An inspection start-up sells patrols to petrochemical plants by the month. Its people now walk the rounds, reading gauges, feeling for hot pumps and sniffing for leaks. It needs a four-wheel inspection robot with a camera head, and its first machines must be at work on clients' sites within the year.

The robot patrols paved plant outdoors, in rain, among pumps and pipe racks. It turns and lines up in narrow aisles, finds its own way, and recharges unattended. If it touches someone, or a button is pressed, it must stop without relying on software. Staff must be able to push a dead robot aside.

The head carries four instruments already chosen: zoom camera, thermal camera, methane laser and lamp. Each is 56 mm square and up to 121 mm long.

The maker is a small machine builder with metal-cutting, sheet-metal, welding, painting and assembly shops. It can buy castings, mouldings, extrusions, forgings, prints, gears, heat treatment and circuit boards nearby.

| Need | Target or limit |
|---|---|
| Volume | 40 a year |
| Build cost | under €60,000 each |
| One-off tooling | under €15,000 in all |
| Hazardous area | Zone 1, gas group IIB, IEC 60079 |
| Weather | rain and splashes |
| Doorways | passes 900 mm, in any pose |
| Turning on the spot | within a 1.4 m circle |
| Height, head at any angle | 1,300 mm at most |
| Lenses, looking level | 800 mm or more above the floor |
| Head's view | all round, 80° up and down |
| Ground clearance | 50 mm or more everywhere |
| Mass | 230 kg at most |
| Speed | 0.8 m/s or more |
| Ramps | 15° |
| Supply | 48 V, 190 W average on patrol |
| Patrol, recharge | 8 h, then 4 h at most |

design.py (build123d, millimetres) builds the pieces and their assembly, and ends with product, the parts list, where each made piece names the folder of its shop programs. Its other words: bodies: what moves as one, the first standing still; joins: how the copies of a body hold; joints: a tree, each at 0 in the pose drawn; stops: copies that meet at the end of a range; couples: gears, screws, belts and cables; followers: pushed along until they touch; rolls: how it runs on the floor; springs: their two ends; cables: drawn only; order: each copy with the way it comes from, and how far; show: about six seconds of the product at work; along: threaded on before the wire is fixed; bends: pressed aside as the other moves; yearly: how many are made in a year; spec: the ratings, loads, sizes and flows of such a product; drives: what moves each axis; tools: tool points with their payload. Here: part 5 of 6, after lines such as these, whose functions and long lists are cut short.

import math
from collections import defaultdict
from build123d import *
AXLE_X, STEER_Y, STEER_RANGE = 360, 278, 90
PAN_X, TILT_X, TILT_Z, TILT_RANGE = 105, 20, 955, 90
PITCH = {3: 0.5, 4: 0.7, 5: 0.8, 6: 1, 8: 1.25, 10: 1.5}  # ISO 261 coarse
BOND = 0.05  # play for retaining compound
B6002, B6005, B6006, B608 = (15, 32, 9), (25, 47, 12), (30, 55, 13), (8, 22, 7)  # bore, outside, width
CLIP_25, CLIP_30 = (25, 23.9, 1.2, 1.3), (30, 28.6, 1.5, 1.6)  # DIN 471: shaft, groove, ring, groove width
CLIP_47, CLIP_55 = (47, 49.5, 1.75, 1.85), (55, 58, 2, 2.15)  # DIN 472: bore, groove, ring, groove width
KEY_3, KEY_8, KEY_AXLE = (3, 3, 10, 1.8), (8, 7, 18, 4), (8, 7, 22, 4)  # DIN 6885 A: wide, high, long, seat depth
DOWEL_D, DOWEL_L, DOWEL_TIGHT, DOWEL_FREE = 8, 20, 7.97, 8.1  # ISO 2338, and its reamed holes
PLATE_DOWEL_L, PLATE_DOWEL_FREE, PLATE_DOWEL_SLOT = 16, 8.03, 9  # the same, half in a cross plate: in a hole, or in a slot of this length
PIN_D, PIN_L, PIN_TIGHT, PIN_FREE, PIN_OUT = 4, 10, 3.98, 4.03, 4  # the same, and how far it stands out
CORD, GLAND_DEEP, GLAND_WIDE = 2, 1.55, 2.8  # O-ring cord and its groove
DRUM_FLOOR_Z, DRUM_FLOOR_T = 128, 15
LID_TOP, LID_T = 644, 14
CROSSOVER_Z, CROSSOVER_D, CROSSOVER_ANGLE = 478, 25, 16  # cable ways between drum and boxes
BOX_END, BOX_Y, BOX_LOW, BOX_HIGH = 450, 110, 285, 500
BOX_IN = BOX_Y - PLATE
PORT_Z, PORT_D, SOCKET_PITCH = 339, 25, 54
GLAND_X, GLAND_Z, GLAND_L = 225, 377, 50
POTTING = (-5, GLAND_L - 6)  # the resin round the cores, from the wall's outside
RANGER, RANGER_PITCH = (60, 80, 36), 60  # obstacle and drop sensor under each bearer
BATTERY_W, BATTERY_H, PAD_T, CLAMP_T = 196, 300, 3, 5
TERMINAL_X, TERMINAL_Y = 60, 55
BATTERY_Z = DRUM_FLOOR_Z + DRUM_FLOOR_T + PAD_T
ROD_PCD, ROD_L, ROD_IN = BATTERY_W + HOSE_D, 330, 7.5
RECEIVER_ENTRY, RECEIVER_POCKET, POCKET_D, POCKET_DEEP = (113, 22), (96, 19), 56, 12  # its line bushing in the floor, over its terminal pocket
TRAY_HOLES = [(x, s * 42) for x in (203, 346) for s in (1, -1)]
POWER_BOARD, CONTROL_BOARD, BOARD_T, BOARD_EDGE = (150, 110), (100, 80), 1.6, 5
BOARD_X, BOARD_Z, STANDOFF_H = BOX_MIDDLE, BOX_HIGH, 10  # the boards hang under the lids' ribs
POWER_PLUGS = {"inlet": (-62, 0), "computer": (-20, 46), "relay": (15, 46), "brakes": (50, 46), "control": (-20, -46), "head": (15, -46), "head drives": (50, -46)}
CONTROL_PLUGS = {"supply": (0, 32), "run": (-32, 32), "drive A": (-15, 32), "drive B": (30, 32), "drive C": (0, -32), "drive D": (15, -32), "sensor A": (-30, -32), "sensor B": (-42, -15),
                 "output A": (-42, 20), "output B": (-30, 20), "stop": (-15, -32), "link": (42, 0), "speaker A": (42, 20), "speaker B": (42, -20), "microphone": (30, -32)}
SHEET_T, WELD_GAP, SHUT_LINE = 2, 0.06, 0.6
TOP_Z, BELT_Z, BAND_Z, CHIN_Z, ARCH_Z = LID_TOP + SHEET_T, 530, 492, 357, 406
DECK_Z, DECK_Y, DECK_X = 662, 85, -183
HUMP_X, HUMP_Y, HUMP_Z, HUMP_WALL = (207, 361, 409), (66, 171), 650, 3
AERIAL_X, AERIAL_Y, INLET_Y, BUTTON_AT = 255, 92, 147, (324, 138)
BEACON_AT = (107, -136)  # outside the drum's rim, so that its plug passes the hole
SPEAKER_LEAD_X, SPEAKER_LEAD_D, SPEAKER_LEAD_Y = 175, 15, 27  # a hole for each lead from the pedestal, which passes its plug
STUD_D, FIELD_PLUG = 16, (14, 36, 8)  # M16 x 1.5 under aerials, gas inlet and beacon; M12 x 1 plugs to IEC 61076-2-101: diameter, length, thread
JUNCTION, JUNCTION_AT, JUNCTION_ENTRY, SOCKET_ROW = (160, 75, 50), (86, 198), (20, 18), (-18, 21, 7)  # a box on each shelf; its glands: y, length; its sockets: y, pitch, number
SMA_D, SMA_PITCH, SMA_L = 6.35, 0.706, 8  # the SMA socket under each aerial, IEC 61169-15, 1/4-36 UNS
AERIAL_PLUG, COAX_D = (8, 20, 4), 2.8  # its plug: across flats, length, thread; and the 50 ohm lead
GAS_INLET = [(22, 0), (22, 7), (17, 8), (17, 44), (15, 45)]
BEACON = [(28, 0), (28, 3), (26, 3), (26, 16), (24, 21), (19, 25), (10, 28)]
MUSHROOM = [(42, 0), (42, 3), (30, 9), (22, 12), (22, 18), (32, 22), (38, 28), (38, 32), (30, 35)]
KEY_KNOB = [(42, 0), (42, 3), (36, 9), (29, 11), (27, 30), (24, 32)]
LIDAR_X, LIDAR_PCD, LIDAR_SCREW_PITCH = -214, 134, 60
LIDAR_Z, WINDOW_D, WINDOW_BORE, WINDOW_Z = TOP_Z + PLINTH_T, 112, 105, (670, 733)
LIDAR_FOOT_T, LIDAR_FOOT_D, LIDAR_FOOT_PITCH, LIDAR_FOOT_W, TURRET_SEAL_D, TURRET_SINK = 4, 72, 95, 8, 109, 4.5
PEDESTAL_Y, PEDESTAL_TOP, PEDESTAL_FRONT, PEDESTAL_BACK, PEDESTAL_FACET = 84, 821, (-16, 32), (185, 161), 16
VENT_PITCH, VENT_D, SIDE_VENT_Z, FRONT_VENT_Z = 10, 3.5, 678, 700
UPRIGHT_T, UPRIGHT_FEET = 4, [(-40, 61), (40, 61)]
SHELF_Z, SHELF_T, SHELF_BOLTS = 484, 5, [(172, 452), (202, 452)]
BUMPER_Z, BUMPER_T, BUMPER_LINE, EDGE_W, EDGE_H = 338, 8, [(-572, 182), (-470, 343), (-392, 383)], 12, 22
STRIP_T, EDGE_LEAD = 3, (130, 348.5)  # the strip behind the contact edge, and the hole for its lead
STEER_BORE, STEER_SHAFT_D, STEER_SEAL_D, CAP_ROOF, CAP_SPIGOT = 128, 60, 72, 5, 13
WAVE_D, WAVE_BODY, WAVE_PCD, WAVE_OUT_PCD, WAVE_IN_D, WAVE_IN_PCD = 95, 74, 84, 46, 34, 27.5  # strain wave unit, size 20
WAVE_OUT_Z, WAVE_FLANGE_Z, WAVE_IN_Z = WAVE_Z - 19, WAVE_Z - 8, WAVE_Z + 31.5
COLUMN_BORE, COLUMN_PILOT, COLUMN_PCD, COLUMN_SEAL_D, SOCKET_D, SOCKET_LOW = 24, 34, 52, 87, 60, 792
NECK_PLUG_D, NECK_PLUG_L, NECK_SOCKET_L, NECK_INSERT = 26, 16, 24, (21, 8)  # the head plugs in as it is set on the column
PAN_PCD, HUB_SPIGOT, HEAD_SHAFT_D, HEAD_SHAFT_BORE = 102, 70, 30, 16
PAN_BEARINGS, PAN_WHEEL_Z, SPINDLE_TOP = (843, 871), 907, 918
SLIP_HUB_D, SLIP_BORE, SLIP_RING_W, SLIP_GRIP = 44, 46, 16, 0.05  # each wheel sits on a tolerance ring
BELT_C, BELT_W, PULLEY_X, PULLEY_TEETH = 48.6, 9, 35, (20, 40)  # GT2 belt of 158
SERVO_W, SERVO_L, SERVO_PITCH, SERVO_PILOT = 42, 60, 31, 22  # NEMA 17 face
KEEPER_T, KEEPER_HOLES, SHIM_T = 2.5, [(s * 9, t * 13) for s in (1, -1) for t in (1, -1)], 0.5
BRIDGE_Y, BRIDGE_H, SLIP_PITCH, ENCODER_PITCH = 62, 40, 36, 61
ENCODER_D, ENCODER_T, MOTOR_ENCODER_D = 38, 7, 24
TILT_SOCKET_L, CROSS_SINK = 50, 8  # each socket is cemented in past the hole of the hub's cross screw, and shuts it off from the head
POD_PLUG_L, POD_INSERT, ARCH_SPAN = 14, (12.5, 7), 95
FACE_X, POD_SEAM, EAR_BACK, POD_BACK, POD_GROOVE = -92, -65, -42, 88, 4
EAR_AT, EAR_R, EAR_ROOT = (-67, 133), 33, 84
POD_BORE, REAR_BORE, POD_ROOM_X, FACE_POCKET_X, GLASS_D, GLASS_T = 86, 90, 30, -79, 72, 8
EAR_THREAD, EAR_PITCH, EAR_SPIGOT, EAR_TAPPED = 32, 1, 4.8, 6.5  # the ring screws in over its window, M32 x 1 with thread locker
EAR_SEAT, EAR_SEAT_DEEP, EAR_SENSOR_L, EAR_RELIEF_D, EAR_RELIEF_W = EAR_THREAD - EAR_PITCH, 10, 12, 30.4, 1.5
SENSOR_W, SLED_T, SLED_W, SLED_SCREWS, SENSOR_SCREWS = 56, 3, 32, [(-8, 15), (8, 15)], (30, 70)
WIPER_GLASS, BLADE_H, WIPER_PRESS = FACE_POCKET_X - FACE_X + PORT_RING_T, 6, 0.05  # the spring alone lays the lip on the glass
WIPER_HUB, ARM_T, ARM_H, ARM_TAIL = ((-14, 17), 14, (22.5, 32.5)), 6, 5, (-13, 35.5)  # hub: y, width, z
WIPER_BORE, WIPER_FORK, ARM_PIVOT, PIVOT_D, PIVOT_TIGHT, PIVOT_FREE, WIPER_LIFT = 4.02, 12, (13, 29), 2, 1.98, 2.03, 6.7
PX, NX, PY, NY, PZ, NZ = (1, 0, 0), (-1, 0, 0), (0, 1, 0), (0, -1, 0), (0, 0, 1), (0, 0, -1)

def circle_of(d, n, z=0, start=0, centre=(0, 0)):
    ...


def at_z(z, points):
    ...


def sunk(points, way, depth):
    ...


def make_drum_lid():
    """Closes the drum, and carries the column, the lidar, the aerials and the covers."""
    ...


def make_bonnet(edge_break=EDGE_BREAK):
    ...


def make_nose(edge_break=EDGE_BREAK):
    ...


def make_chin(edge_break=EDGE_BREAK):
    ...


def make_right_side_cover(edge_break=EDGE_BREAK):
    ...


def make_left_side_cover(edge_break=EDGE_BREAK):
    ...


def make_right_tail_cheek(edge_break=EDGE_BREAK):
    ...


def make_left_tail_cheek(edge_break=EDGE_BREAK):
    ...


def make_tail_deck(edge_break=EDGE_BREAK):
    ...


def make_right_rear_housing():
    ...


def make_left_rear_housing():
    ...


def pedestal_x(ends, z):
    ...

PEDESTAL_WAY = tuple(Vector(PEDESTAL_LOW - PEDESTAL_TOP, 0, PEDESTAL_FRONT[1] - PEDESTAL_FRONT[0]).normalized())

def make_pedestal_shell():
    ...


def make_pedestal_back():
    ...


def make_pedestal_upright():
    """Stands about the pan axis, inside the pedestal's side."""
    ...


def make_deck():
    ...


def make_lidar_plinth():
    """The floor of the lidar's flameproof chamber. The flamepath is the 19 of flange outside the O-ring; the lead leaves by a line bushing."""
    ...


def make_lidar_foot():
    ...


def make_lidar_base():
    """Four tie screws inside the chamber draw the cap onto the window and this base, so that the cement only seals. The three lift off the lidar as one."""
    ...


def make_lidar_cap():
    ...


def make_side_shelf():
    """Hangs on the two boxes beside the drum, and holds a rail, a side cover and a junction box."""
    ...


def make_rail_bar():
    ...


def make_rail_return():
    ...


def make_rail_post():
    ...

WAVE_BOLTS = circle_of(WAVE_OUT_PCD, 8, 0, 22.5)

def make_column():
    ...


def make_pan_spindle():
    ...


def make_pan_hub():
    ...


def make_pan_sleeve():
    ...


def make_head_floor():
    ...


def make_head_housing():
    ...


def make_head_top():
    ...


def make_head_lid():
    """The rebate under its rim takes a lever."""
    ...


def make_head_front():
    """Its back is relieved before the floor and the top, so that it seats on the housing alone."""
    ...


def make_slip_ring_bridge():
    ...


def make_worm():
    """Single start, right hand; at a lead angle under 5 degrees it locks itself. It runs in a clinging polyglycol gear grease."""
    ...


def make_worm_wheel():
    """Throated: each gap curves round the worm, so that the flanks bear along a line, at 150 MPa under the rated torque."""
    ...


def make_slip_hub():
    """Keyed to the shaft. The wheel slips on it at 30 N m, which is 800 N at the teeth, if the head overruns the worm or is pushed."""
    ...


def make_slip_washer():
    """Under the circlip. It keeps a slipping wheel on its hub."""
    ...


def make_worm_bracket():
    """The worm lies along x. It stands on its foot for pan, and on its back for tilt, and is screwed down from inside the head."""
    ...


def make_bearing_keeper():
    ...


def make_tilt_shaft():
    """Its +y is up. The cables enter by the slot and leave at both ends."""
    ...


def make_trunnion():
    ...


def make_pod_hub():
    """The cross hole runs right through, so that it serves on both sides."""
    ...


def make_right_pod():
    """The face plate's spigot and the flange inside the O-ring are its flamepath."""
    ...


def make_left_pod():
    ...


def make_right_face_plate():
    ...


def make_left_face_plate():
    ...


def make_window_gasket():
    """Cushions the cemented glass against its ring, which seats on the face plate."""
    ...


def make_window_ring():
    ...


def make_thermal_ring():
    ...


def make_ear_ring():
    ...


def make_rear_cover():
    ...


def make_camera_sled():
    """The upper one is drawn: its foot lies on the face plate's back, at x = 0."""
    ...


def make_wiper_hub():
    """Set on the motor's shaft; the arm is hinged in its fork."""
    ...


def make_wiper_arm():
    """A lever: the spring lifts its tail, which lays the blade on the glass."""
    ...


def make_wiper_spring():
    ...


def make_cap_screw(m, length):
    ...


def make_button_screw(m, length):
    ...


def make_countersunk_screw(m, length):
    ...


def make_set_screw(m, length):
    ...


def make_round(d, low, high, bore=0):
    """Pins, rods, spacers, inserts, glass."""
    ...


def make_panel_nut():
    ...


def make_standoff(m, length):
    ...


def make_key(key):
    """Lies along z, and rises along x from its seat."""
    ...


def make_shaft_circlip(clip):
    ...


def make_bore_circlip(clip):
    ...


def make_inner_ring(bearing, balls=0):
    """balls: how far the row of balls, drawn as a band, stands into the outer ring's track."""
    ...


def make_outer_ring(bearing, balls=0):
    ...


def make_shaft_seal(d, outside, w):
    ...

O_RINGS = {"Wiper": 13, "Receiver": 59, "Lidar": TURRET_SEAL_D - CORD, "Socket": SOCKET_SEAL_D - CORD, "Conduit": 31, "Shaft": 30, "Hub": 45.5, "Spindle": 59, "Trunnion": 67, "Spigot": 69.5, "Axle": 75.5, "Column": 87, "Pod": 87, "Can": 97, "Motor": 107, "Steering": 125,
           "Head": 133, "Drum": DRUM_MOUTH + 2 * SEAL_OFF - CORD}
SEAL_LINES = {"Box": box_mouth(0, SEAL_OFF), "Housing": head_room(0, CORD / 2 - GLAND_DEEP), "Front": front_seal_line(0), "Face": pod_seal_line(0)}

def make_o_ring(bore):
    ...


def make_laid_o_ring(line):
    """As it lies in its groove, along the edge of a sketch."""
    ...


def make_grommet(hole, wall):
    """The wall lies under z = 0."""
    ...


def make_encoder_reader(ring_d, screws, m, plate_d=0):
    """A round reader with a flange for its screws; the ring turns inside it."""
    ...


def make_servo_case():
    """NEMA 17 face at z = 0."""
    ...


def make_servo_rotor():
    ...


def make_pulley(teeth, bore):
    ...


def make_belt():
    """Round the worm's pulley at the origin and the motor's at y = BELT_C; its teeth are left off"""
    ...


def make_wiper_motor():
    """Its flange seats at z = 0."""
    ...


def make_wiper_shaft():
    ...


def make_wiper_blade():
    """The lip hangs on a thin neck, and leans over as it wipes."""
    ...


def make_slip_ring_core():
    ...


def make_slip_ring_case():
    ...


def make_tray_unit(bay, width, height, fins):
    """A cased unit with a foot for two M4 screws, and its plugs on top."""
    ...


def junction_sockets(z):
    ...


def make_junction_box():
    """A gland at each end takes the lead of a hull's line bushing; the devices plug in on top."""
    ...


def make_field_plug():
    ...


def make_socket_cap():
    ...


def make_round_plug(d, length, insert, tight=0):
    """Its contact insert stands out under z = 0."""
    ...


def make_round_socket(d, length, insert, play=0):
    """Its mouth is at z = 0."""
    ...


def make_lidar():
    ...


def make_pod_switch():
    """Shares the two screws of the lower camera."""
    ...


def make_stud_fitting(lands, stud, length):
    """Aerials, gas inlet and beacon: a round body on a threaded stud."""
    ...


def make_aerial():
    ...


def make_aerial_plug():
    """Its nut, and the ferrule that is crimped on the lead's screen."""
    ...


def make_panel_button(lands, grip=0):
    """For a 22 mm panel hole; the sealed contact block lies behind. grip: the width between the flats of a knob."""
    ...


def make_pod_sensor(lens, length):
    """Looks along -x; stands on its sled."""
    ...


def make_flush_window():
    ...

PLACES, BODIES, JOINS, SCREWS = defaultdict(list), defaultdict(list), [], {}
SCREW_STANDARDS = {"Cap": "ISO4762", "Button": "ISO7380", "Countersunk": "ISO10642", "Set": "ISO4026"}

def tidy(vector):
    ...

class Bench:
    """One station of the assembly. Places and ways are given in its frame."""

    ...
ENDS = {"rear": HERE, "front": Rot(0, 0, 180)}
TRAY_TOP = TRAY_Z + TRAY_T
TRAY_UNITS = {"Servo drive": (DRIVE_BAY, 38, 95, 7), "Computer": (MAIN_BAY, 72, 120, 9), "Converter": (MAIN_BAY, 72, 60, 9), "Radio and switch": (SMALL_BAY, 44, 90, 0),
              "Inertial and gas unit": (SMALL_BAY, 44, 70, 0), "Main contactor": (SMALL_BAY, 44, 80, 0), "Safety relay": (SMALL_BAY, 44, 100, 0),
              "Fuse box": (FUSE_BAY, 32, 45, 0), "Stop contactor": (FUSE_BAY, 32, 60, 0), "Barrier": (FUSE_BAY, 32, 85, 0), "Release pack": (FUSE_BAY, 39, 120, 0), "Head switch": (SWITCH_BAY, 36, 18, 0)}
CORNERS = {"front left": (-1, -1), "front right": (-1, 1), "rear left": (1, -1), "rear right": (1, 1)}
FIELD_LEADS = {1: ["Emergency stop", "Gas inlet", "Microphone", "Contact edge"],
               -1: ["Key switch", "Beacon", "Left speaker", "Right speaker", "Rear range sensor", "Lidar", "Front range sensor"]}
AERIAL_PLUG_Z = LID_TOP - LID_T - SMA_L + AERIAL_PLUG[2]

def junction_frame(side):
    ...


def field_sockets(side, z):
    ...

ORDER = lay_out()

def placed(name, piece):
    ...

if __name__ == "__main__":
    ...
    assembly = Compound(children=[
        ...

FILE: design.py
        *placed("Side shelf", make_side_shelf()),  # Side shelf
        *placed("Rail post", make_rail_post()),  # Rail post
        *placed("Rail return", make_rail_return()),  # Rail return
        *placed("Rail bar", make_rail_bar()),  # Rail bar
        *placed("Junction box", make_junction_box()),  # Junction box
        *placed("Field plug", make_field_plug()),  # Field plug
        *placed("Socket cap", make_socket_cap()),  # Socket cap
        *placed("Drum O-ring", make_o_ring(O_RINGS["Drum"])),  # Drum O-ring
        *placed("Drum lid", make_drum_lid()),  # Drum lid
        *placed("Lid grommet", make_grommet(SPEAKER_LEAD_D, LID_T)),  # Lid grommet
        *placed("Column", make_column()),  # Column
        *placed("Neck socket", make_round_socket(NECK_PLUG_D - BOND, NECK_SOCKET_L, NECK_INSERT, play=0.2)),  # Neck socket
        *placed("Column O-ring", make_o_ring(O_RINGS["Column"])),  # Column O-ring
        *placed("Pedestal upright", make_pedestal_upright()),  # Pedestal upright
        *placed("Speaker", make_round(40, 0, 8)),  # Speaker
        *placed("Bonnet", make_bonnet()),  # Bonnet
        *placed("Nose", make_nose()),  # Nose
        *placed("Chin", make_chin()),  # Chin
        *placed("Right side cover", make_right_side_cover()),  # Right side cover
        *placed("Right tail cheek", make_right_tail_cheek()),  # Right tail cheek
        *placed("Left side cover", make_left_side_cover()),  # Left side cover
        *placed("Left tail cheek", make_left_tail_cheek()),  # Left tail cheek
        *placed("Beacon", make_stud_fitting(BEACON, STUD_D, LID_T)),  # Beacon
        *placed("Pedestal shell", make_pedestal_shell()),  # Pedestal shell
        *placed("Microphone", make_round(48, 0, 8)),  # Microphone
        *placed("Pedestal back", make_pedestal_back()),  # Pedestal back
        *placed("Deck spacer", make_round(8, 0, DECK_Z - SHEET_T - LID_TOP, 4.3)),  # Deck spacer
        *placed("Deck", make_deck()),  # Deck
        *placed("Lidar plinth", make_lidar_plinth()),  # Lidar plinth
        *placed("Lidar O-ring", make_o_ring(O_RINGS["Lidar"])),  # Lidar O-ring
        *placed("Lidar foot", make_lidar_foot()),  # Lidar foot
        *placed("Lidar base", make_lidar_base()),  # Lidar base
        *placed("Lidar", make_lidar()),  # Lidar
        *placed("Lidar window", make_round(WINDOW_D, 0, WINDOW_Z[1] - WINDOW_Z[0], WINDOW_BORE)),  # Lidar window
        *placed("Lidar cap", make_lidar_cap()),  # Lidar cap
        *placed("Tail deck", make_tail_deck()),  # Tail deck
        *placed("Right rear housing", make_right_rear_housing()),  # Right rear housing
        *placed("Threaded insert", make_round(4, -6, 0, 3)),  # Threaded insert
        *placed("Emergency stop", make_panel_button(MUSHROOM)),  # Emergency stop
        *placed("Panel nut", make_panel_nut()),  # Panel nut
        *placed("Left rear housing", make_left_rear_housing()),  # Left rear housing
        *placed("Key switch", make_panel_button(KEY_KNOB, grip=16)),  # Key switch
        *placed("Aerial", make_aerial()),  # Aerial
        *placed("Aerial plug", make_aerial_plug()),  # Aerial plug
        *placed("Gas inlet", make_stud_fitting(GAS_INLET, STUD_D, LID_T)),  # Gas inlet
        *placed("Pan spindle", make_pan_spindle()),  # Pan spindle
        *placed("Neck plug", make_round_plug(NECK_PLUG_D - BOND, NECK_PLUG_L, NECK_INSERT)),  # Neck plug
        *placed("Spindle O-ring", make_o_ring(O_RINGS["Spindle"])),  # Spindle O-ring
        *placed("Pan hub", make_pan_hub()),  # Pan hub
        *placed("Spigot O-ring", make_o_ring(O_RINGS["Spigot"])),  # Spigot O-ring
        *placed("Bore circlip 55", make_bore_circlip(CLIP_55)),  # Bore circlip 55
        *placed("Bearing 6006 inner ring", make_inner_ring(B6006, 3)),  # Bearing 6006 inner ring
        *placed("Bearing 6006 outer ring", make_outer_ring(B6006, 3)),  # Bearing 6006 outer ring
        *placed("Pan sleeve", make_pan_sleeve()),  # Pan sleeve
        *placed("Pan seal", make_shaft_seal(35, B6006[1], 7)),  # Pan seal
        *placed("Head floor", make_head_floor()),  # Head floor
        *placed("Housing O-ring", make_laid_o_ring(SEAL_LINES["Housing"])),  # Housing O-ring
        *placed("Head encoder", make_encoder_reader(ENCODER_D, circle_of(ENCODER_PITCH, 2, 0, 90), 3)),  # Head encoder
        *placed("Head encoder ring", make_round(ENCODER_D, 0, ENCODER_T, HEAD_SHAFT_D + 0.02)),  # Head encoder ring
        *placed("Key 8x7x18", make_key(KEY_8)),  # Key 8x7x18
        *placed("Slip hub", make_slip_hub()),  # Slip hub
        *placed("Tolerance ring", make_round(SLIP_BORE + SLIP_GRIP, 0, SLIP_RING_W, SLIP_HUB_D - SLIP_GRIP)),  # Tolerance ring
        *placed("Worm wheel", make_worm_wheel()),  # Worm wheel
        *placed("Slip washer", make_slip_washer()),  # Slip washer
        *placed("Shaft circlip 30", make_shaft_circlip(CLIP_30)),  # Shaft circlip 30
        *placed("Worm bracket", make_worm_bracket()),  # Worm bracket
        *placed("Shim ring", make_round(B608[1] - 0.1, 0, SHIM_T, 16)),  # Shim ring
        *placed("Worm", make_worm()),  # Worm
        *placed("Bearing 608 inner ring", make_inner_ring(B608, 1.5)),  # Bearing 608 inner ring
        *placed("Bearing 608 outer ring", make_outer_ring(B608, 1.5)),  # Bearing 608 outer ring
        *placed("Bearing keeper", make_bearing_keeper()),  # Bearing keeper
        *placed("Head servo", make_servo_case()),  # Head servo
        *placed("Head servo rotor", make_servo_rotor()),  # Head servo rotor
        *placed("Worm pulley", make_pulley(PULLEY_TEETH[1], 8)),  # Worm pulley
        *placed("Motor pulley", make_pulley(PULLEY_TEETH[0], 5)),  # Motor pulley
        *placed("Timing belt", make_belt()),  # Timing belt
        *placed("Bridge standoff", make_standoff(4, BRIDGE_H)),  # Bridge standoff
        *placed("Slip ring bridge", make_slip_ring_bridge()),  # Slip ring bridge
        *placed("Slip ring", make_slip_ring_case()),  # Slip ring
        *placed("Slip ring core", make_slip_ring_core()),  # Slip ring core
        *placed("Head switch", make_tray_unit(*TRAY_UNITS["Head switch"])),  # Head switch
        *placed("Head housing", make_head_housing()),  # Head housing
        *placed("Front O-ring", make_laid_o_ring(SEAL_LINES["Front"])),  # Front O-ring
        *placed("Head front", make_head_front()),  # Head front
        *placed("Tilt shaft", make_tilt_shaft()),  # Tilt shaft
        *placed("Trunnion", make_trunnion()),  # Trunnion
        *placed("Trunnion O-ring", make_o_ring(O_RINGS["Trunnion"])),  # Trunnion O-ring
        *placed("Tilt seal", make_shaft_seal(HEAD_SHAFT_D, B6006[1], 7)),  # Tilt seal
        *placed("Tilt socket", make_round_socket(HEAD_SHAFT_BORE - BOND, TILT_SOCKET_L, POD_INSERT)),  # Tilt socket
        *placed("Head top", make_head_top()),  # Head top
        *placed("Head lid", make_head_lid()),  # Head lid
        *placed("Head O-ring", make_o_ring(O_RINGS["Head"])),  # Head O-ring
        *placed("Right pod", make_right_pod()),  # Right pod
        *placed("Shaft O-ring", make_o_ring(O_RINGS["Shaft"])),  # Shaft O-ring
        *placed("Pod hub", make_pod_hub()),  # Pod hub
        *placed("Pod plug", make_round_plug(HEAD_SHAFT_BORE, POD_PLUG_L, POD_INSERT, tight=0.02)),  # Pod plug
        *placed("Face O-ring", make_laid_o_ring(SEAL_LINES["Face"])),  # Face O-ring
        *placed("Right face plate", make_right_face_plate()),  # Right face plate
        *placed("Camera sled", make_camera_sled()),  # Camera sled
        *placed("Pod switch", make_pod_switch()),  # Pod switch
        *placed("Laser gas detector", make_pod_sensor(50, 120)),  # Laser gas detector
        *placed("Thermal camera", make_pod_sensor(44, 110)),  # Thermal camera
        *placed("Ear sensor", make_round(20, 0, EAR_SENSOR_L)),  # Ear sensor
        *placed("Ear window", make_round(EAR_SEAT - 0.2, 0, 5)),  # Ear window
        *placed("Ear ring", make_ear_ring()),  # Ear ring
        *placed("Window", make_round(GLASS_D, -GLASS_T, 0)),  # Window
        *placed("Window gasket", make_window_gasket()),  # Window gasket
        *placed("Window ring", make_window_ring()),  # Window ring
        *placed("Rear cover", make_rear_cover()),  # Rear cover
        *placed("Pod O-ring", make_o_ring(O_RINGS["Pod"])),  # Pod O-ring
        *placed("Germanium window", make_round(GLASS_D, -GLASS_T, 0)),  # Germanium window
        *placed("Thermal ring", make_thermal_ring()),  # Thermal ring
        *placed("Left pod", make_left_pod()),  # Left pod
        *placed("Left face plate", make_left_face_plate()),  # Left face plate
        *placed("Lamp", make_pod_sensor(54, 110)),  # Lamp
        *placed("Zoom camera", make_pod_sensor(48, 120)),  # Zoom camera
        *placed("Wiper motor", make_wiper_motor()),  # Wiper motor
        *placed("Wiper shaft", make_wiper_shaft()),  # Wiper shaft
        *placed("Wiper O-ring", make_o_ring(O_RINGS["Wiper"])),  # Wiper O-ring
        *placed("Wiper hub", make_wiper_hub()),  # Wiper hub
        *placed("Wiper spring", make_wiper_spring()),  # Wiper spring
        *placed("Wiper pin", make_round(PIVOT_D, 0, WIPER_HUB[1])),  # Wiper pin
        *placed("Wiper arm", make_wiper_arm()),  # Wiper arm
        *placed("Wiper blade", make_wiper_blade()),  # Wiper blade
        *placed("Wiped window", make_flush_window()),  # Wiped window
        *placed("Button screw M3x8", make_button_screw(3, 8)),  # Button screw M3x8
        *placed("Button screw M4x6", make_button_screw(4, 6)),  # Button screw M4x6
        *placed("Button screw M4x10", make_button_screw(4, 10)),  # Button screw M4x10
        *placed("Button screw M4x25", make_button_screw(4, 25)),  # Button screw M4x25
        *placed("Button screw M5x8", make_button_screw(5, 8)),  # Button screw M5x8
        *placed("Button screw M6x12", make_button_screw(6, 12)),  # Button screw M6x12
        *placed("Cap screw M3x6", make_cap_screw(3, 6)),  # Cap screw M3x6
        *placed("Cap screw M3x8", make_cap_screw(3, 8)),  # Cap screw M3x8
        *placed("Cap screw M3x10", make_cap_screw(3, 10)),  # Cap screw M3x10
        *placed("Cap screw M3x14", make_cap_screw(3, 14)),  # Cap screw M3x14
        *placed("Cap screw M3x45", make_cap_screw(3, 45)),  # Cap screw M3x45
        *placed("Cap screw M4x8", make_cap_screw(4, 8)),  # Cap screw M4x8
        *placed("Cap screw M4x10", make_cap_screw(4, 10)),  # Cap screw M4x10
        *placed("Cap screw M4x12", make_cap_screw(4, 12)),  # Cap screw M4x12
        *placed("Cap screw M4x14", make_cap_screw(4, 14)),  # Cap screw M4x14
        *placed("Cap screw M4x16", make_cap_screw(4, 16)),  # Cap screw M4x16
        *placed("Cap screw M4x18", make_cap_screw(4, 18)),  # Cap screw M4x18
        *placed("Cap screw M4x20", make_cap_screw(4, 20)),  # Cap screw M4x20
        *placed("Cap screw M4x30", make_cap_screw(4, 30)),  # Cap screw M4x30
        *placed("Cap screw M4x45", make_cap_screw(4, 45)),  # Cap screw M4x45
        *placed("Cap screw M4x75", make_cap_screw(4, 75)),  # Cap screw M4x75
        *placed("Cap screw M5x8", make_cap_screw(5, 8)),  # Cap screw M5x8
        *placed("Cap screw M5x10", make_cap_screw(5, 10)),  # Cap screw M5x10
        *placed("Cap screw M5x12", make_cap_screw(5, 12)),  # Cap screw M5x12
        *placed("Cap screw M5x14", make_cap_screw(5, 14)),  # Cap screw M5x14
        *placed("Cap screw M5x16", make_cap_screw(5, 16)),  # Cap screw M5x16
        *placed("Cap screw M5x20", make_cap_screw(5, 20)),  # Cap screw M5x20
        *placed("Cap screw M5x22", make_cap_screw(5, 22)),  # Cap screw M5x22
        *placed("Cap screw M5x25", make_cap_screw(5, 25)),  # Cap screw M5x25
        *placed("Cap screw M5x45", make_cap_screw(5, 45)),  # Cap screw M5x45
        *placed("Cap screw M5x65", make_cap_screw(5, 65)),  # Cap screw M5x65
        *placed("Cap screw M6x12", make_cap_screw(6, 12)),  # Cap screw M6x12
        *placed("Cap screw M6x14", make_cap_screw(6, 14)),  # Cap screw M6x14
        *placed("Cap screw M6x20", make_cap_screw(6, 20)),  # Cap screw M6x20
        *placed("Cap screw M6x25", make_cap_screw(6, 25)),  # Cap screw M6x25
        *placed("Cap screw M6x35", make_cap_screw(6, 35)),  # Cap screw M6x35
        *placed("Cap screw M8x25", make_cap_screw(8, 25)),  # Cap screw M8x25
        *placed("Cap screw M8x30", make_cap_screw(8, 30)),  # Cap screw M8x30
        *placed("Countersunk screw M4x10", make_countersunk_screw(4, 10)),  # Countersunk screw M4x10
        *placed("Countersunk screw M4x16", make_countersunk_screw(4, 16)),  # Countersunk screw M4x16
        *placed("Countersunk screw M4x25", make_countersunk_screw(4, 25)),  # Countersunk screw M4x25
        *placed("Countersunk screw M6x25", make_countersunk_screw(6, 25)),  # Countersunk screw M6x25
        *placed("Set screw M3x5", make_set_screw(3, 5)),  # Set screw M3x5
        *placed("Set screw M8x10", make_set_screw(8, 10)),  # Set screw M8x10
        *placed("Set screw M10x10", make_set_screw(10, 10)),  # Set screw M10x10
    ])


# ================================================================ pieces
ORANGE, DARK, BLACK, GREY, LIGHT = "#d05c0c paint", "#484948 paint", "#1e1e1e paint", "#686866 paint", "#9c9c98 paint"
ALLOY, SHEET_ALLOY, STEEL, STRONG_STEEL, STAINLESS = "aluminium 6061-T6", "aluminium 5052-H32", "mild steel S235", "structural steel S355", "stainless steel 303"

MADE = {
    (ALLOY, DARK): ["Drum shell", "Drum floor", "Drum rim", "Drum lid", "Box floor", "Box side", "Mirrored box side", "Shelf pad", "Box end", "Box rim", "Box lid", "Bearer", "Rear panel", "Bumper plate",
                    "Steering housing", "Steering cap", "Conduit", "Knuckle", "Axle housing", "Motor housing", "Drive can", "Column", "Pan hub", "Trunnion", "Pod hub"],
    (ALLOY, GREY): ["Head floor", "Head housing", "Head top", "Head lid", "Right pod", "Left pod", "Rear cover"],
    (ALLOY, LIGHT): ["Head front", "Right face plate", "Left face plate", "Window ring", "Thermal ring", "Ear ring"],
    (ALLOY, ORANGE): ["Lidar plinth", "Lidar base", "Lidar cap"],
    (ALLOY, BLACK): ["Wheel", "Hub cap", "Wiper hub", "Wiper arm"],
    (ALLOY, "aluminium"): ["Tray", "Battery clamp", "Motor mount", "Rotor hub", "End shield", "Worm bracket", "Slip ring bridge", "Lidar foot"],
    (SHEET_ALLOY, ORANGE): ["Bonnet", "Right side cover", "Left side cover", "Right tail cheek", "Left tail cheek"],
    (SHEET_ALLOY, DARK): ["Nose", "Chin", "Tail deck", "Deck", "Knuckle cover", "Pad cover", "Bumper strip"],
    (SHEET_ALLOY, GREY): ["Pedestal shell", "Pedestal back"],
    (SHEET_ALLOY, "aluminium"): ["Pedestal upright", "Camera sled", "Tail bracket", "Nose bracket"],
    (STEEL, DARK): ["Bumper angle", "Rail bar", "Rail return", "Rail post"],
    (STRONG_STEEL, DARK): ["Side shelf"],
    ("wear steel 450 HB", DARK): ["Cross plate"],
    (STRONG_STEEL, "zinc steel"): ["Bearing keeper"],
    (STAINLESS, "stainless steel"): ["Pan spindle", "Tilt shaft"],
    ("alloy steel 42CrMo4", "grey zinc steel"): ["Steering shaft", "Axle"],
    ("steel C45", "steel"): ["Motor shaft", "Worm", "Slip hub"],
    ("stainless steel 304", "stainless steel"): ["Wiper spring"],
    ("phosphor bronze", "bronze"): ["Flameproof sleeve", "Axle sleeve", "Pan sleeve"],
    ("phenolic laminate", "brown plastic"): ["Cable tube"],
    ("PA12", DARK): ["Right rear housing", "Left rear housing"],
    ("rubber NBR", "black rubber"): ["Knuckle gasket", "Window gasket", "Battery pad"],
    ("rubber NR", "black rubber"): ["Tyre"],  # an antistatic mix, which earths the robot
    ("FR4", "green"): ["Power board", "Control board"],
    (STEEL, "zinc steel"): ["Slip washer"],
}


def bought(name, material, finish, grams, *threads, **more):
    return {"bought": name, "material": material, "finish": finish, "grams": grams, **({"threads": sum(threads, [])} if threads else {}), **more}


def thread(male, m, points, way, length, pitch=None):
    """From each point, against way."""
    return [{"male": male, "d": m, "pitch": pitch or PITCH[m], "from": tidy(p), "to": tidy(q)} for p, q in zip(points, sunk(points, way, length))]


def stud(m, length, pitch=None):
    return thread(True, m, [(0, 0, 0)], PZ, length, pitch)


def seal(d, outside, w, grams):
    return bought(f"rotary shaft seal {d} x {outside} x {w}, type A, nbr", "rubber", "black rubber", grams)


def circlip(clip, grams):
    kind = "shaft circlip DIN 471" if clip[1] < clip[0] else "bore circlip DIN 472"
    return bought("{} {} x {}, groove {} x {}".format(kind, clip[0], clip[2], clip[1], clip[3]), "spring steel", "blackened spring steel", grams, flexible=True)


def standoff(m, length, grams):
    name = f"brass spacer bolt M{m} x {length}, male and female"
    return bought(name, "brass", "brass", grams, stud(m, 6), thread(False, m, [(0, 0, length)], PZ, 7))


def pod_sensor(name, grams):
    return bought(name, "aluminium", "black", grams, thread(False, 4, [(x, 0, 0) for x in SENSOR_SCREWS], NZ, 7))


WAVE = "hollow-shaft strain wave reducer, hat type, size 20, 100 to 1, 40 N m, with crossed roller bearing for 187 N m of tilt, 770 at rest"
PLANETARY = "planetary gearbox 72, two stages, 32 to 1, 45 N m rated and 90 peak, hollow output 24 with two keyways"
STEER_MOTOR, WHEEL_MOTOR = "frameless torque motor 70 x 10 with Hall sensors, bore 40, 0.75 N m, 48 V", "frameless torque motor 70 x 18, bore 40, 1.25 N m, 48 V"
BRAKE = "spring-applied brake 2 N m, 24 V, bore 10, 76 x 37, flange, keyed plug"
SERVO = "brushless servo motor 42, 24 V 60 W, 0.2 N m, 3000 rpm, with driver and encoder, power and logic fed apart"
SLIP_RING, WIPER = "capsule slip ring 22, 24 V 15 A, 24 V 3 A and gigabit Ethernet", "oscillating wiper gear motor 22, 24 V 3 W, 0.4 N m, self-parking, two-hole flange, sealed Ex db nose 10"
ENCODERS = {"Steering": "magnetic encoder ring and reader 38, bore 18, absolute, 5 V", "Motor": "magnetic encoder ring and reader 24, bore 10, 8192 steps, 5 V, keyed plug",
            "Head": "magnetic encoder ring and reader 38, bore 30, absolute, 5 V"}
BOUGHT = {
    "Battery": bought("LiFePO4 battery pack 48 V 40 Ah with protection board, thermistors and handles", "steel case", "#2c4c8c paint", 18500),
    "Charging receiver": bought("wireless charging receiver 48 V 600 W, potted, Ex eb mb, with a keyed socket in its terminal pocket", "epoxy", "black plastic", 1900),
    "Servo drive": bought("two-axis servo drive 48 V 2 x 25 A peak, CAN, safe torque off, Hall and encoder inputs, brake output with release input", "aluminium", "black", 550),
    "Computer": bought("fanless industrial computer 24 V 45 W", "aluminium", "dark grey", 1500),
    "Converter": bought("DC converter 48 V to 24 V 600 W", "aluminium", "aluminium", 900),
    "Radio and switch": bought("wireless bridge with five-port Ethernet switch 24 V 25 W, of which 17 W on one PoE port, and Ex ia couplers for two aerials", "aluminium", "dark grey", 260),
    "Inertial and gas unit": bought("inertial unit and four-gas detector 24 V 3 W", "aluminium", "dark grey", 220),
    "Main contactor": bought("DC contactor 48 V 100 A with 80 A fuse, coil 24 V", "PA6", "black plastic", 380),
    "Fuse box": bought("fuse box 58 V with return bar, four blade fuses 25 A and one 15 A", "PA6", "black plastic", 120),
    "Head switch": bought("three-port gigabit Ethernet switch with serial port 24 V 2 W", "aluminium", "dark grey", 60),
    "Pod switch": bought("three-port Ethernet switch with two serial ports and supply terminals 12 V 1 W", "aluminium", "dark grey", 25),
    "Safety relay": bought("two-channel safety relay 24 V with Ex ia inputs, monitored reset and edge override", "PA6", "yellow plastic", 200),
    "Stop contactor": bought("safety contactor 24 V 20 A, four force-guided poles and a break contact, coil 24 V", "PA6", "yellow plastic", 130),
    "Barrier": bought("four-channel Ex ia zener barrier 7 V, 30 ohm a channel, with earth terminal", "PA6", "blue plastic", 110),
    "Release pack": bought("NiMH stand-by battery 24 V 0.8 Ah with charger, blocking diode and 5 A fuse", "PA6", "black plastic", 290),
    "Range sensor": bought("ultrasonic obstacle and drop sensor 5 V, RS-485, Ex mb, with lead", "PA6", "black plastic", 200),
    "Lidar": bought("16-line lidar 85 x 73.5, 14 W by PoE, keyed socket", "aluminium", "#2a2490 plastic", 450, thread(False, 4, circle_of(LIDAR_SCREW_PITCH, 2, 0, 90), NZ, 8)),
    "Lidar window": bought("glass tube 112 x 3.5, 63 long, toughened, infrared pass", "glass", "#2a2490 glass", 188),
    "Emergency stop": bought("emergency stop button 22 mm, two break contacts, 24 V, Ex db with potted lead", "stainless steel", "dark grey", 90, stud(22, 14, 1)),
    "Key switch": bought("key switch 22 mm, tow (sprung), off, on, reset (sprung), three separate contacts, 24 V 5 A, Ex db with potted lead", "stainless steel", "dark grey", 90, stud(22, 14, 1)),
    "Panel nut": bought("panel nut M22 x 1, 27 across flats", "brass", "nickel", 8, thread(False, 22, [(0, 0, 0)], NZ, 4, 1)),
    "Aerial": bought("stub aerial 2.4 and 5 GHz, 50 ohm, with M16 x 1.5 stud and SMA socket", "PA6", "dark grey plastic", 50, stud(STUD_D, LID_T, 1.5),
                     thread(True, SMA_D, [(0, 0, -LID_T)], PZ, SMA_L, SMA_PITCH)),
    "Aerial plug": bought("SMA crimp plug, 50 ohm, IP67", "brass", "nickel", 4, thread(False, SMA_D, [(0, 0, 0)], NZ, AERIAL_PLUG[2], SMA_PITCH)),
    "Gas inlet": bought("gas sensor head 3.3 to 5 V 20 mA, one signal, Ex ia, with sintered flame arrester, M16 x 1.5 stud and lead", "stainless steel", "dark grey", 70, stud(STUD_D, LID_T, 1.5)),
    "Beacon": bought("LED signal lamp 12 V 0.5 W, Ex mb, M16 x 1.5 stud and lead", "PC", "#d05c0c plastic", 20, stud(STUD_D, LID_T, 1.5)),
    "Speaker": bought("sealed speaker 40, 8 ohm 3 W, Ex mb", "ABS", "black plastic", 25),
    "Microphone": bought("sealed microphone array 48, 3.3 to 5 V 10 mA, one signal, Ex ia", "ABS", "black plastic", 20),
    "Contact edge": bought("safety contact edge 22 x 12 for an Ex ia circuit, mitred, self-adhesive", "rubber EPDM", "#3c3c3c rubber", 380),
    "Cable gland": bought("flameproof line bushing M20 x 1.5, cores potted in resin", "brass", "nickel", 130, stud(20, 10, 1.5)),
    "Junction box": bought("Ex eb junction box 160 x 75 x 50 with terminals, two glands and seven keyed M12 sockets", "glass-filled polyester", "black plastic", 480,
                           thread(True, 12, junction_sockets(JUNCTION[2] + FIELD_PLUG[2]), PZ, FIELD_PLUG[2], 1)),
    "Field plug": bought("keyed M12 x 1 plug with locking nut, Ex eb, IP67", "PA6", "black plastic", 12, thread(False, 12, [(0, 0, 0)], NZ, FIELD_PLUG[2] + 1, 1)),
    "Socket cap": bought("M12 x 1 blanking cap, Ex eb, IP67", "PA6", "black plastic", 2, thread(False, 12, [(0, 0, 0)], NZ, FIELD_PLUG[2] + 1, 1)),
    "Phase plug": bought("keyed three-pole plug and socket, 60 V 30 A, crimp contacts, with lug", "PA6", "yellow plastic", 5),
    "Tube bushing": bought("flameproof line bushing 15 x 16, cores potted in resin", "epoxy", "black plastic", 5),
    "Motor bushing": bought("flameproof line bushing 10 x 14, cores potted in resin", "epoxy", "black plastic", 2),
    "Breather": bought("flameproof breather plug M12 x 1.5", "stainless steel", "dark grey", 18, stud(12, 8, 1.5)),
    "Corner plug": bought("keyed flameproof hybrid plug, insert 24, 6 x 25 A and 19 signals, potted", "PA6", "black plastic", 35),
    "Corner socket": bought("keyed flameproof hybrid flange socket, insert 24, 6 x 25 A and 19 signals, potted", "aluminium", "dark grey", 115),
    "Neck plug": bought("hybrid plug 26 for blind mating, 15 A, 3 A and Ethernet, potted", "PA6", "black plastic", 20),
    "Neck socket": bought("hybrid socket 26 for blind mating, 15 A, 3 A and Ethernet, potted", "PA6", "black plastic", 20),
    "Tilt socket": bought("keyed hybrid socket 16 x 50, 5 x 2 A and Ethernet, potted", "PA6", "black plastic", 15),
    "Pod plug": bought("keyed hybrid push-in plug 16, 5 x 2 A and Ethernet", "PA6", "black plastic", 7),
    "Strain wave housing": bought(WAVE, "alloy steel", "grey steel", 938),
    "Strain wave output": bought(WAVE, "bearing steel", "bright steel", 276, thread(False, 4, at_z(WAVE_OUT_Z, WAVE_BOLTS), NZ, 6)),
    "Strain wave input": bought(WAVE, "alloy steel", "bright steel", 120, thread(False, 3, circle_of(WAVE_IN_PCD, 6, WAVE_IN_Z), PZ, 4.6)),
    "Planetary case": bought(PLANETARY, "alloy steel", "grey steel", 900),
    "Planetary output": bought(PLANETARY, "alloy steel", "bright steel", 110),
    "Planetary input": bought(PLANETARY, "alloy steel", "bright steel", 60),
    "Steering stator": bought(STEER_MOTOR, "laminated silicon steel", "copper", 170),
    "Steering rotor": bought(STEER_MOTOR, "steel ring with neodymium magnets", "nickel", 70),
    "Wheel stator": bought(WHEEL_MOTOR, "laminated silicon steel", "copper", 271),
    "Wheel rotor": bought(WHEEL_MOTOR, "steel ring with neodymium magnets", "nickel", 112),
    "Brake": bought(BRAKE, "mild steel S235", "zinc steel", 764),
    "Brake disc": bought(BRAKE, "steel hub, aluminium disc with linings", "black linings", 53),
    **{f"{use} encoder": bought(name, "PBT-GF30", "black plastic", 18) for use, name in ENCODERS.items()},
    **{f"{use} encoder ring": bought(name, "stainless steel", "steel", 22) for use, name in ENCODERS.items()},
    "Head servo": bought(SERVO, "aluminium", "black", 380, thread(False, 3, circle_of(SERVO_PITCH * math.sqrt(2), 4, 0, 45), PZ, 5)),
    "Head servo rotor": bought(SERVO, "steel", "steel", 90),
    "Worm wheel": bought("worm wheel CuSn12, module 1.25, 60 teeth, throated, for a single-start worm of 16, bore 46", "phosphor bronze", "bronze", 320),
    "Tolerance ring": bought("tolerance ring 44 x 46 x 16, slips at 30 N m", "stainless spring steel 301", "steel", 8),
    "Worm pulley": bought("timing pulley GT2, 40 teeth, 9 wide, bore 8", "aluminium", "aluminium", 20, thread(False, 3, [(9, 0, 3.5)], PX, 5)),
    "Motor pulley": bought("timing pulley GT2, 20 teeth, 9 wide, bore 5", "aluminium", "aluminium", 7, thread(False, 3, [(7.8, 0, 3.5)], PX, 5.3)),
    "Timing belt": bought("timing belt GT2, 158 long, 9 wide", "rubber", "black rubber", 3),
    "Slip ring": bought(SLIP_RING, "PBT-GF30", "black plastic", 30),
    "Slip ring core": bought(SLIP_RING, "PBT-GF30", "black plastic", 15),
    "Wiper motor": bought(WIPER, "steel", "steel", 110),
    "Wiper shaft": bought(WIPER, "stainless steel", "stainless steel", 8),
    "Wiper blade": bought("wiper blade 60 with flip lip and M3 nut", "rubber", "black rubber", 3, thread(False, 3, [(0, 0, BLADE_H)], PZ, 3.5)),
    "Zoom camera": pod_sensor("30x zoom block camera 12 V 6 W", 380),
    "Thermal camera": pod_sensor("radiometric thermal camera 640 x 512, 12 V 3 W", 260),
    "Lamp": pod_sensor("LED spot lamp 24 V 8 W with heat sink", 220),
    "Laser gas detector": pod_sensor("laser methane detector 12 V 5 W, RS-485", 420),
    "Ear sensor": bought("laser range finder module 20, 12 V, RS-485", "aluminium", "black", 10),
    "Window": bought("toughened glass window 72 x 8", "glass", "#3a3a3c glass", 82),
    "Wiped window": bought("stepped toughened glass window 72 x 16.8", "glass", "#3a3a3c glass", 143),
    "Germanium window": bought("germanium window 72 x 8, hard carbon coated", "germanium", "#3a3a3c glass", 173),
    "Ear window": bought("toughened glass window 31 x 5", "glass", "#3a3a3c glass", 9),
    "Steering seal": seal(STEER_SHAFT_D, STEER_SEAL_D, 8, 20), "Axle seal": seal(30, 47, 7, 16), "Pan seal": seal(35, 55, 7, 20), "Tilt seal": seal(30, 55, 7, 22),
    "Bore circlip 47": circlip(CLIP_47, 7), "Bore circlip 55": circlip(CLIP_55, 10), "Shaft circlip 25": circlip(CLIP_25, 2), "Shaft circlip 30": circlip(CLIP_30, 3),
    **{"Key {}x{}x{}".format(*key): bought("feather key DIN 6885 form A, {} x {} x {}".format(*key), "steel C45", "bright steel", grams) for key, grams in ((KEY_3, 0.7), (KEY_8, 7), (KEY_AXLE, 9))},
    **{f"Bearing {size} {ring} ring": {"bought": f"BEARING {size}"} for size in (6002, 6005) for ring in ("inner", "outer")},
    "Bearing 608 inner ring": bought("ball bearing 608-2RS, 8 x 22 x 7", "bearing steel", "steel", 4),
    "Bearing 608 outer ring": bought("ball bearing 608-2RS, 8 x 22 x 7", "bearing steel", "steel", 8),
    "Bearing 6006 inner ring": bought("ball bearing 6006-2RS, 30 x 55 x 13", "bearing steel", "steel", 44),
    "Bearing 6006 outer ring": bought("ball bearing 6006-2RS, 30 x 55 x 13", "bearing steel", "steel", 72),
    **{f"{use} O-ring": {"bought": f"ORING {bore}x{CORD}"} for use, bore in O_RINGS.items()},
    **{f"{use} O-ring": bought(f"O-ring {length / math.pi - CORD:.0f} x {CORD}, NBR 70", "rubber NBR", "black rubber", round(0.004 * length, 1))
       for use, line in SEAL_LINES.items() for length in [line.face().outer_wire().length]},
    "Drum grommet": bought("rubber grommet for a 25 mm hole, 25 x 22, 7 mm wall", "rubber", "black rubber", 2, flexible=True),
    "Lid grommet": bought("slit rubber grommet for a 15 mm hole, 15 x 12, 14 mm wall", "rubber", "black rubber", 2, flexible=True),
    "Shim ring": bought("shim ring 16 x 22 x 0.5, steel, DIN 988", "steel", "steel", 0.7),
    "Board standoff": standoff(3, STANDOFF_H, 2), "Bridge standoff": standoff(4, BRIDGE_H, 14),
    "Rod hose": bought("rubber hose 8 x 12, 303 long", "rubber", "black rubber", 22),
    "Deck spacer": bought("aluminium spacer 8 x 4.3 x 16", "aluminium", "aluminium", 2),
    "Battery rod": {"bought": f"ROD M8x{ROD_L}"}, "Lock nut": {"bought": "ISO7040 M8"}, "Dowel pin": {"bought": f"ISO2338 {DOWEL_D}x{DOWEL_L}"}, "Threaded insert": {"bought": "INSERT M3x6"},
    "Plate dowel": {"bought": f"ISO2338 {DOWEL_D}x{PLATE_DOWEL_L}"}, "Pin": {"bought": f"ISO2338 {PIN_D}x{PIN_L}"}, "Wiper pin": {"bought": f"ISO2338 {PIVOT_D}x{WIPER_HUB[1]}"},
    # The screws have a black zinc flake coat, and go in with thread locker, which also keeps water out of the threaded plugs
    **{name: {"bought": f"{SCREW_STANDARDS[kind]} M{m}x{length}", "finish": "blackened steel"} for name, (kind, m, length) in SCREWS.items()},
}
PIECES = {name: {"folder": name.lower().replace(" ", "_"), "material": material, "finish": finish} for (material, finish), names in MADE.items() for name in names} | BOUGHT
PIECES["Drum floor"]["threads"] = thread(False, 8, circle_of(ROD_PCD, 4, DRUM_FLOOR_T), PZ, ROD_IN + 0.5) + thread(False, 20, at_z(DRUM_FLOOR_T, [RECEIVER_ENTRY]), PZ, DRUM_FLOOR_T, 1.5)
PIECES["Ear ring"]["threads"] = stud(EAR_THREAD, EAR_SPIGOT, EAR_PITCH)
PIECES["Right face plate"]["threads"] = thread(False, EAR_THREAD, [(FACE_X, EAR_AT[0], EAR_AT[1])], NX, EAR_TAPPED, EAR_PITCH)
PIECES["Left face plate"]["threads"] = thread(False, EAR_THREAD, [(FACE_X, -EAR_AT[0], EAR_AT[1])], NX, EAR_TAPPED, EAR_PITCH)


# ================================================================ cables
CABLES, LANE_R, FIELD_Z, LOOSE = [], 8, 592, Bench(body=None)


def cable(d, *route, finish="black rubber"):
    """Straight runs between corners, with bends of 3.3 diameters' radius. A Bench in the route gives the frame and body of the corners after it.
    A gap in the route is the potted length in a bushing or plug. Corners on LOOSE are left out: there the cable stands in a free arch."""
    if None in route:
        for run in (route[:route.index(None)], route[route.index(None) + 1:]):
            cable(d, *run, finish=finish)
        return
    bench, corners = Bench(), []
    for item in route:
        if isinstance(item, Bench):
            bench = item
        else:
            corners.append((bench.body, Vector(bench.point(item))))
    ways = [(b - a).normalized() for (_, a), (_, b) in zip(corners, corners[1:])]
    through = [(*corners[0], ways[0])]
    for (body, corner), before, after in zip(corners[1:], ways, ways[1:]):
        back = 3.3 * d * math.tan(math.radians(before.get_angle(after)) / 2)
        through += [(body, corner - before * back, before), (body, corner + after * back, after)] if back > 0.5 else [(body, corner, after)]
    through.append((*corners[-1], ways[-1]))
    CABLES.append({"d": d, "finish": finish, "through": [[body, tidy(p), tidy(way)] for body, p, way in through if body]})


def plug(name, end, side, which):
    """The top of a tray unit's inner (-1) or outer (1) plug."""
    bay, _, height, _ = TRAY_UNITS[name]
    return Bench(ENDS[end]).point((bay[0] + which * (bay[2] / 2 - 16), side * bay[1], TRAY_TOP + height + 10))


def leave(point, z):
    return [point, (point[0], point[1], z)]


def reach(point, z):
    return leave(point, z)[::-1]


def on_board(name):
    """A plug of the power board under the front lid, or of the control board under the rear one."""
    s, (u, v) = (-1, POWER_PLUGS[name]) if name in POWER_PLUGS else (1, CONTROL_PLUGS[name])
    return s * (BOARD_X + u), -s * v, BOARD_Z - STANDOFF_H - BOARD_T


def through_drum(lane, way):
    """Through both middle cable ways, toward the tail (1) or the nose (-1)."""
    y, z, _ = circle_of(2 * LANE_R, 8, 0, 90)[lane]
    return [(s * way * 175, y, CROSSOVER_Z + z) for s in (-1, 1)]


def beside_middle(sx, sy, lift, shift=0):
    """Out of the drum by one of its slanted cable ways."""
    return [(sx * x, sy * (x * math.tan(math.radians(CROSSOVER_ANGLE)) + shift), CROSSOVER_Z + lift) for x in (115, 170)]


def past_middle(sy, lift, shift=0):
    """Through a slanted cable way on each side of the drum, toward the tail."""
    return beside_middle(-1, sy, lift, shift)[::-1] + beside_middle(1, sy, lift, shift)


def from_gland(sx, sy, lane):
    """From the inner face of a hull's line bushing, up beside the drive."""
    u, v, _ = circle_of(9, 6)[lane]
    x, z = sx * GLAND_X + u, GLAND_Z + v
    return [(x, sy * (BOX_Y + POTTING[0]), z), (x, sy * 90, z), (x, sy * 90, 448 + 2 * lane)]


def to_junction(name):
    """Down into a device's plug on a junction box."""
    side = next(s for s, names in FIELD_LEADS.items() if name in names)
    return reach(Bench(junction_frame(side)).point(field_sockets(side, JUNCTION[2] + FIELD_PLUG[1])[name]), FIELD_Z)


def wire_outside():
    """Each device has a lead of its own to a junction box, and each hull bushing one that ends on the box's terminals.
    The right rear bushing also has two coaxial cores, which run unbroken from the radio to the aerials' plugs."""
    under_lid, safe, half = LID_TOP - LID_T, {"finish": "#6fa8dc rubber"}, JUNCTION[0] / 2 + JUNCTION_ENTRY[1]
    for sx, sy in CORNERS.values():
        x, y, z = sx * GLAND_X, sy * (JUNCTION_AT[1] + JUNCTION_ENTRY[0]), SHELF_Z + JUNCTION[2] / 2
        cable(9, (x, sy * (BOX_Y + POTTING[1]), GLAND_Z), (x, y, GLAND_Z), (x, y, z), (JUNCTION_AT[0] + sx * half, y, z), **(safe if sy > 0 else {}))
    cable(4, *leave((*BUTTON_AT, HUMP_Z - 34), FIELD_Z), *to_junction("Emergency stop"), **safe)
    cable(3, *leave((AERIAL_X, INLET_Y, under_lid), FIELD_Z + 8), (180, 165, FIELD_Z + 8), *to_junction("Gas inlet"), **safe)
    for s in (1, -1):
        x, y, z = GLAND_X + 6 * s, BOX_Y + GLAND_L + 15, FIELD_Z - 10
        cable(COAX_D, (x, BOX_Y + POTTING[1], GLAND_Z), *leave((x, y, GLAND_Z), z), *reach((AERIAL_X, s * AERIAL_Y, AERIAL_PLUG_Z - AERIAL_PLUG[1]), z), **safe)
    back, = sunk([(pedestal_x(PEDESTAL_FRONT, FRONT_VENT_Z), 0, FRONT_VENT_Z)], PEDESTAL_WAY, SHEET_T + 8)
    cable(5, back, (35, 0, 695), (70, -50, 695), (140, -40, 695), *reach((SPEAKER_LEAD_X, 0, FIELD_Z), 690), (SPEAKER_LEAD_X, 100, FIELD_Z), *to_junction("Microphone"), **safe)
    cable(3, (BUMPER_LINE[0][0], *EDGE_LEAD), (-440, *EDGE_LEAD), (-400, 156, GLAND_Z), (-250, 135, 410), (-250, 135, FIELD_Z), (-150, 180, FIELD_Z), *to_junction("Contact edge"), **safe)
    cable(6, *leave((BUTTON_AT[0], -BUTTON_AT[1], HUMP_Z - 34), FIELD_Z), *to_junction("Key switch"))
    cable(3, *leave((*BEACON_AT, TOP_Z - LID_T), FIELD_Z + 8), *to_junction("Beacon"))
    for s, name in ((1, "Right speaker"), (-1, "Left speaker")):
        back, low = (PAN_X + 20, s * (PEDESTAL_Y - SHEET_T - UPRIGHT_T - 4), SIDE_VENT_Z + 4), FIELD_Z - 8 + 3 * s
        cable(2.5, back, (150, s * 55, 682), *reach((SPEAKER_LEAD_X, s * SPEAKER_LEAD_Y, low), 675), (SPEAKER_LEAD_X, -100, low), *to_junction(name))
    for sx, name, onward in ((1, "Rear range sensor", (120, -140)), (-1, "Front range sensor", (-150, -174))):
        under_box = [(sx * x, -y, z) for x, y, z in ((AXLE_X - RANGER[0] / 2, 25, 238), (290, 25, 238), (262, 50, BOX_LOW - 4), (250, BOX_Y + 8, BOX_LOW - 4), (250, BOX_Y + 8, FIELD_Z))]
        cable(3, *under_box, (*onward, FIELD_Z), *to_junction(name))
    potted = [(LIDAR_X, 0, TOP_Z - z) for z in POTTING]
    cable(4, (LIDAR_X, 0, LIDAR_Z + LIDAR_FOOT_T), potted[0], None, *leave(potted[1], 575), (-180, -188, FIELD_Z), (10, -188, FIELD_Z), *to_junction("Lidar"), finish="blue rubber")


def wire_hull():
    top = BATTERY_Z + BATTERY_H + 12
    studs = [plug("Main contactor", "front", 1, which) for which in (-1, 1)]
    relay = [plug("Safety relay", "front", -1, which) for which in (-1, 1)]
    radio = [plug("Radio and switch", "rear", -1, which) for which in (-1, 1)]
    gas = [plug("Inertial and gas unit", "rear", 1, which) for which in (-1, 1)]
    computer = [plug("Computer", "rear", 0, which) for which in (-1, 1)]
    fuses = [plug("Fuse box", "front", 1, which) for which in (-1, 1)]
    stopper = [plug("Stop contactor", "front", -1, which) for which in (-1, 1)]
    barrier = [plug("Barrier", "rear", 1, which) for which in (-1, 1)]
    release = [plug("Release pack", "rear", -1, which) for which in (-1, 1)]
    for s, end, finish in ((1, studs[1], "red rubber"), (-1, fuses[0], "black rubber")):
        cable(7, (-TERMINAL_X, s * TERMINAL_Y, top), *beside_middle(-1, s, -5), *reach(end, 470), finish=finish)
    cable(7, *leave(studs[0], 425), *reach(fuses[1], 425), finish="red rubber")
    cable(4, *leave(studs[1], 412), *reach(fuses[0], 412), finish="red rubber")
    potted = [(*RECEIVER_ENTRY, DRUM_FLOOR_Z + DRUM_FLOOR_T + z) for z in POTTING]
    cable(6, *leave(potted[1], 500), *reach((TERMINAL_X, TERMINAL_Y, top), 500))
    for y in (RECEIVER_ENTRY[1] - 3, RECEIVER_ENTRY[1] + 3):  # two loose cores of 2.5 mm2 in the terminal pocket
        cable(3.5, *leave((RECEIVER_ENTRY[0], y, potted[0][2]), DRUM_FLOOR_Z - 8), (RECEIVER_POCKET[0] - 9, y - 3, DRUM_FLOOR_Z - 8))
    cable(3, (TERMINAL_X, -TERMINAL_Y, top), *beside_middle(1, -1, -5), *reach(on_board("sensor A"), 472))
    for s, near, far, lane in ((1, "drive C", "drive D", 3), (-1, "drive A", "drive B", 4)):
        front, rear = plug("Servo drive", "front", -s, -1), plug("Servo drive", "rear", s, -1)
        cable(6, *leave(fuses[1], 445), *reach(front, 445), finish="orange rubber")
        cable(6, *leave(fuses[1], 458), (-220, s * 55, 483), *past_middle(s, 5), *reach(rear, 483), finish="orange rubber")
        cable(4, *leave(on_board(near), 465), *reach(rear, 465), finish="purple rubber")
        cable(4, *leave(on_board(far), 472), *through_drum(lane, -1), *reach(front, 472), finish="purple rubber")
        cable(4, *leave(stopper[1], 438), *reach(front, 438), finish="yellow rubber")
        cable(4, *leave(stopper[1], 450), (-225, s * 70, CROSSOVER_Z), *past_middle(s, 0, 6.5), *reach(rear, CROSSOVER_Z), finish="yellow rubber")
        drive = plug("Servo drive", "rear", s, 1)
        for frame in ENDS.values():
            for d, x, finish in ((5, AXLE_X - 6, "orange rubber"), (6, AXLE_X, "green rubber"), (5, AXLE_X + 6, "orange rubber")):
                cable(d, Bench(frame), *leave(drive, 435), (x, s * 58, 435), (x, s * 58, PORT_Z), (x, s * (BOX_IN - 1), PORT_Z), finish=finish)
    cable(4, *leave(fuses[0], 425), *reach(plug("Converter", "front", 0, 1), 425))
    cable(5, *leave(plug("Converter", "front", 0, -1), 440), *reach(on_board("inlet"), 460))
    cable(4, *leave(on_board("relay"), 455), *reach(relay[0], 450))
    for coil in (studs[1], stopper[1]):
        cable(3, *leave(relay[1], 432), *reach(coil, 432))
    for d, branch in ((5, "head drives"), (4, "brakes")):
        cable(d, *leave(on_board(branch), 470), *reach(stopper[0], 425), finish="red rubber")
    cable(4, *leave(stopper[1], 462), (-225, -52, CROSSOVER_Z), *past_middle(-1, 0, -6.5), *reach(release[0], CROSSOVER_Z))
    cable(3, *leave(relay[1], 468), *through_drum(7, 1), *reach(on_board("stop"), 474))
    cable(5, *leave(on_board("computer"), 468), *through_drum(1, 1), *reach(computer[0], 472))
    cable(4, *leave(on_board("control"), 472), *through_drum(6, 1), *reach(on_board("supply"), 472))
    for point in (radio[0], gas[0]):
        cable(3, *leave(computer[0], 450), *reach(point, 450), finish="red rubber")
        cable(5, *leave(computer[1], 458), *reach(point, 458), finish="blue rubber")
    cable(4, *leave(computer[1], 445), *reach(on_board("link"), 465))
    neck = (SOCKET_LOW - NECK_SOCKET_L, SOCKET_LOW + NECK_PLUG_L)
    for d, route, (u, v), finish in ((4, [*leave(on_board("head"), 470), (-230, 0, CROSSOVER_Z + LANE_R)], (-3.5, 3), "red rubber"),
                                     (5, [*leave(stopper[1], 470), (-230, 0, CROSSOVER_Z)], (-3.5, -3), "yellow rubber"),
                                     (7, [*leave(radio[1], CROSSOVER_Z), (220, 0, CROSSOVER_Z)], (4, 0), "blue rubber")):
        cable(d, *route, *reach((PAN_X + u, v, neck[0]), route[-1][2]), None, *leave((PAN_X + u, v, neck[1]), SPINDLE_TOP - 10), finish=finish)

    cable(4, *from_gland(-1, -1, 0), (-215, -10, 476), *through_drum(5, 1), *reach(radio[0], 476), finish="blue rubber")  # lidar
    cable(3, *from_gland(-1, -1, 3), *reach(relay[0], 456))  # the key's reset contact
    cable(3, *from_gland(1, -1, 3), (215, -62, CROSSOVER_Z), *beside_middle(1, -1, 0)[::-1], (TERMINAL_X, -TERMINAL_Y, top))  # its on contact
    cable(4, *from_gland(1, -1, 0), *reach(release[1], 448))  # its tow contact
    for lane, name in ((1, "output A"), (2, "speaker A"), (4, "speaker B"), (5, "sensor B")):
        cable(2.5, *from_gland(1, -1, lane), *reach(on_board(name), 460))
    for lane, point in ((0, relay[0]), (3, relay[1])):  # emergency stop and contact edge
        cable(3, *from_gland(-1, 1, lane), *reach(point, 450), finish="#6fa8dc rubber")
    for d, lane, point in ((3, 0, barrier[1]), (3, 1, barrier[1]), (COAX_D, 3, radio[1]), (COAX_D, 4, radio[1])):  # gas head, microphone and aerials
        cable(d, *from_gland(1, 1, lane), *reach(point, 452), finish="#6fa8dc rubber")
    for point, z in ((gas[1], 425), (on_board("microphone"), 462)):
        cable(2.5, *leave(barrier[0], z), *reach(point, z))
    cable(4, *leave(barrier[0], 415), *reach((*TRAY_HOLES[2], TRAY_TOP + 4), 415), finish="green rubber")  # the barrier's earth, 4 mm2 to the hull
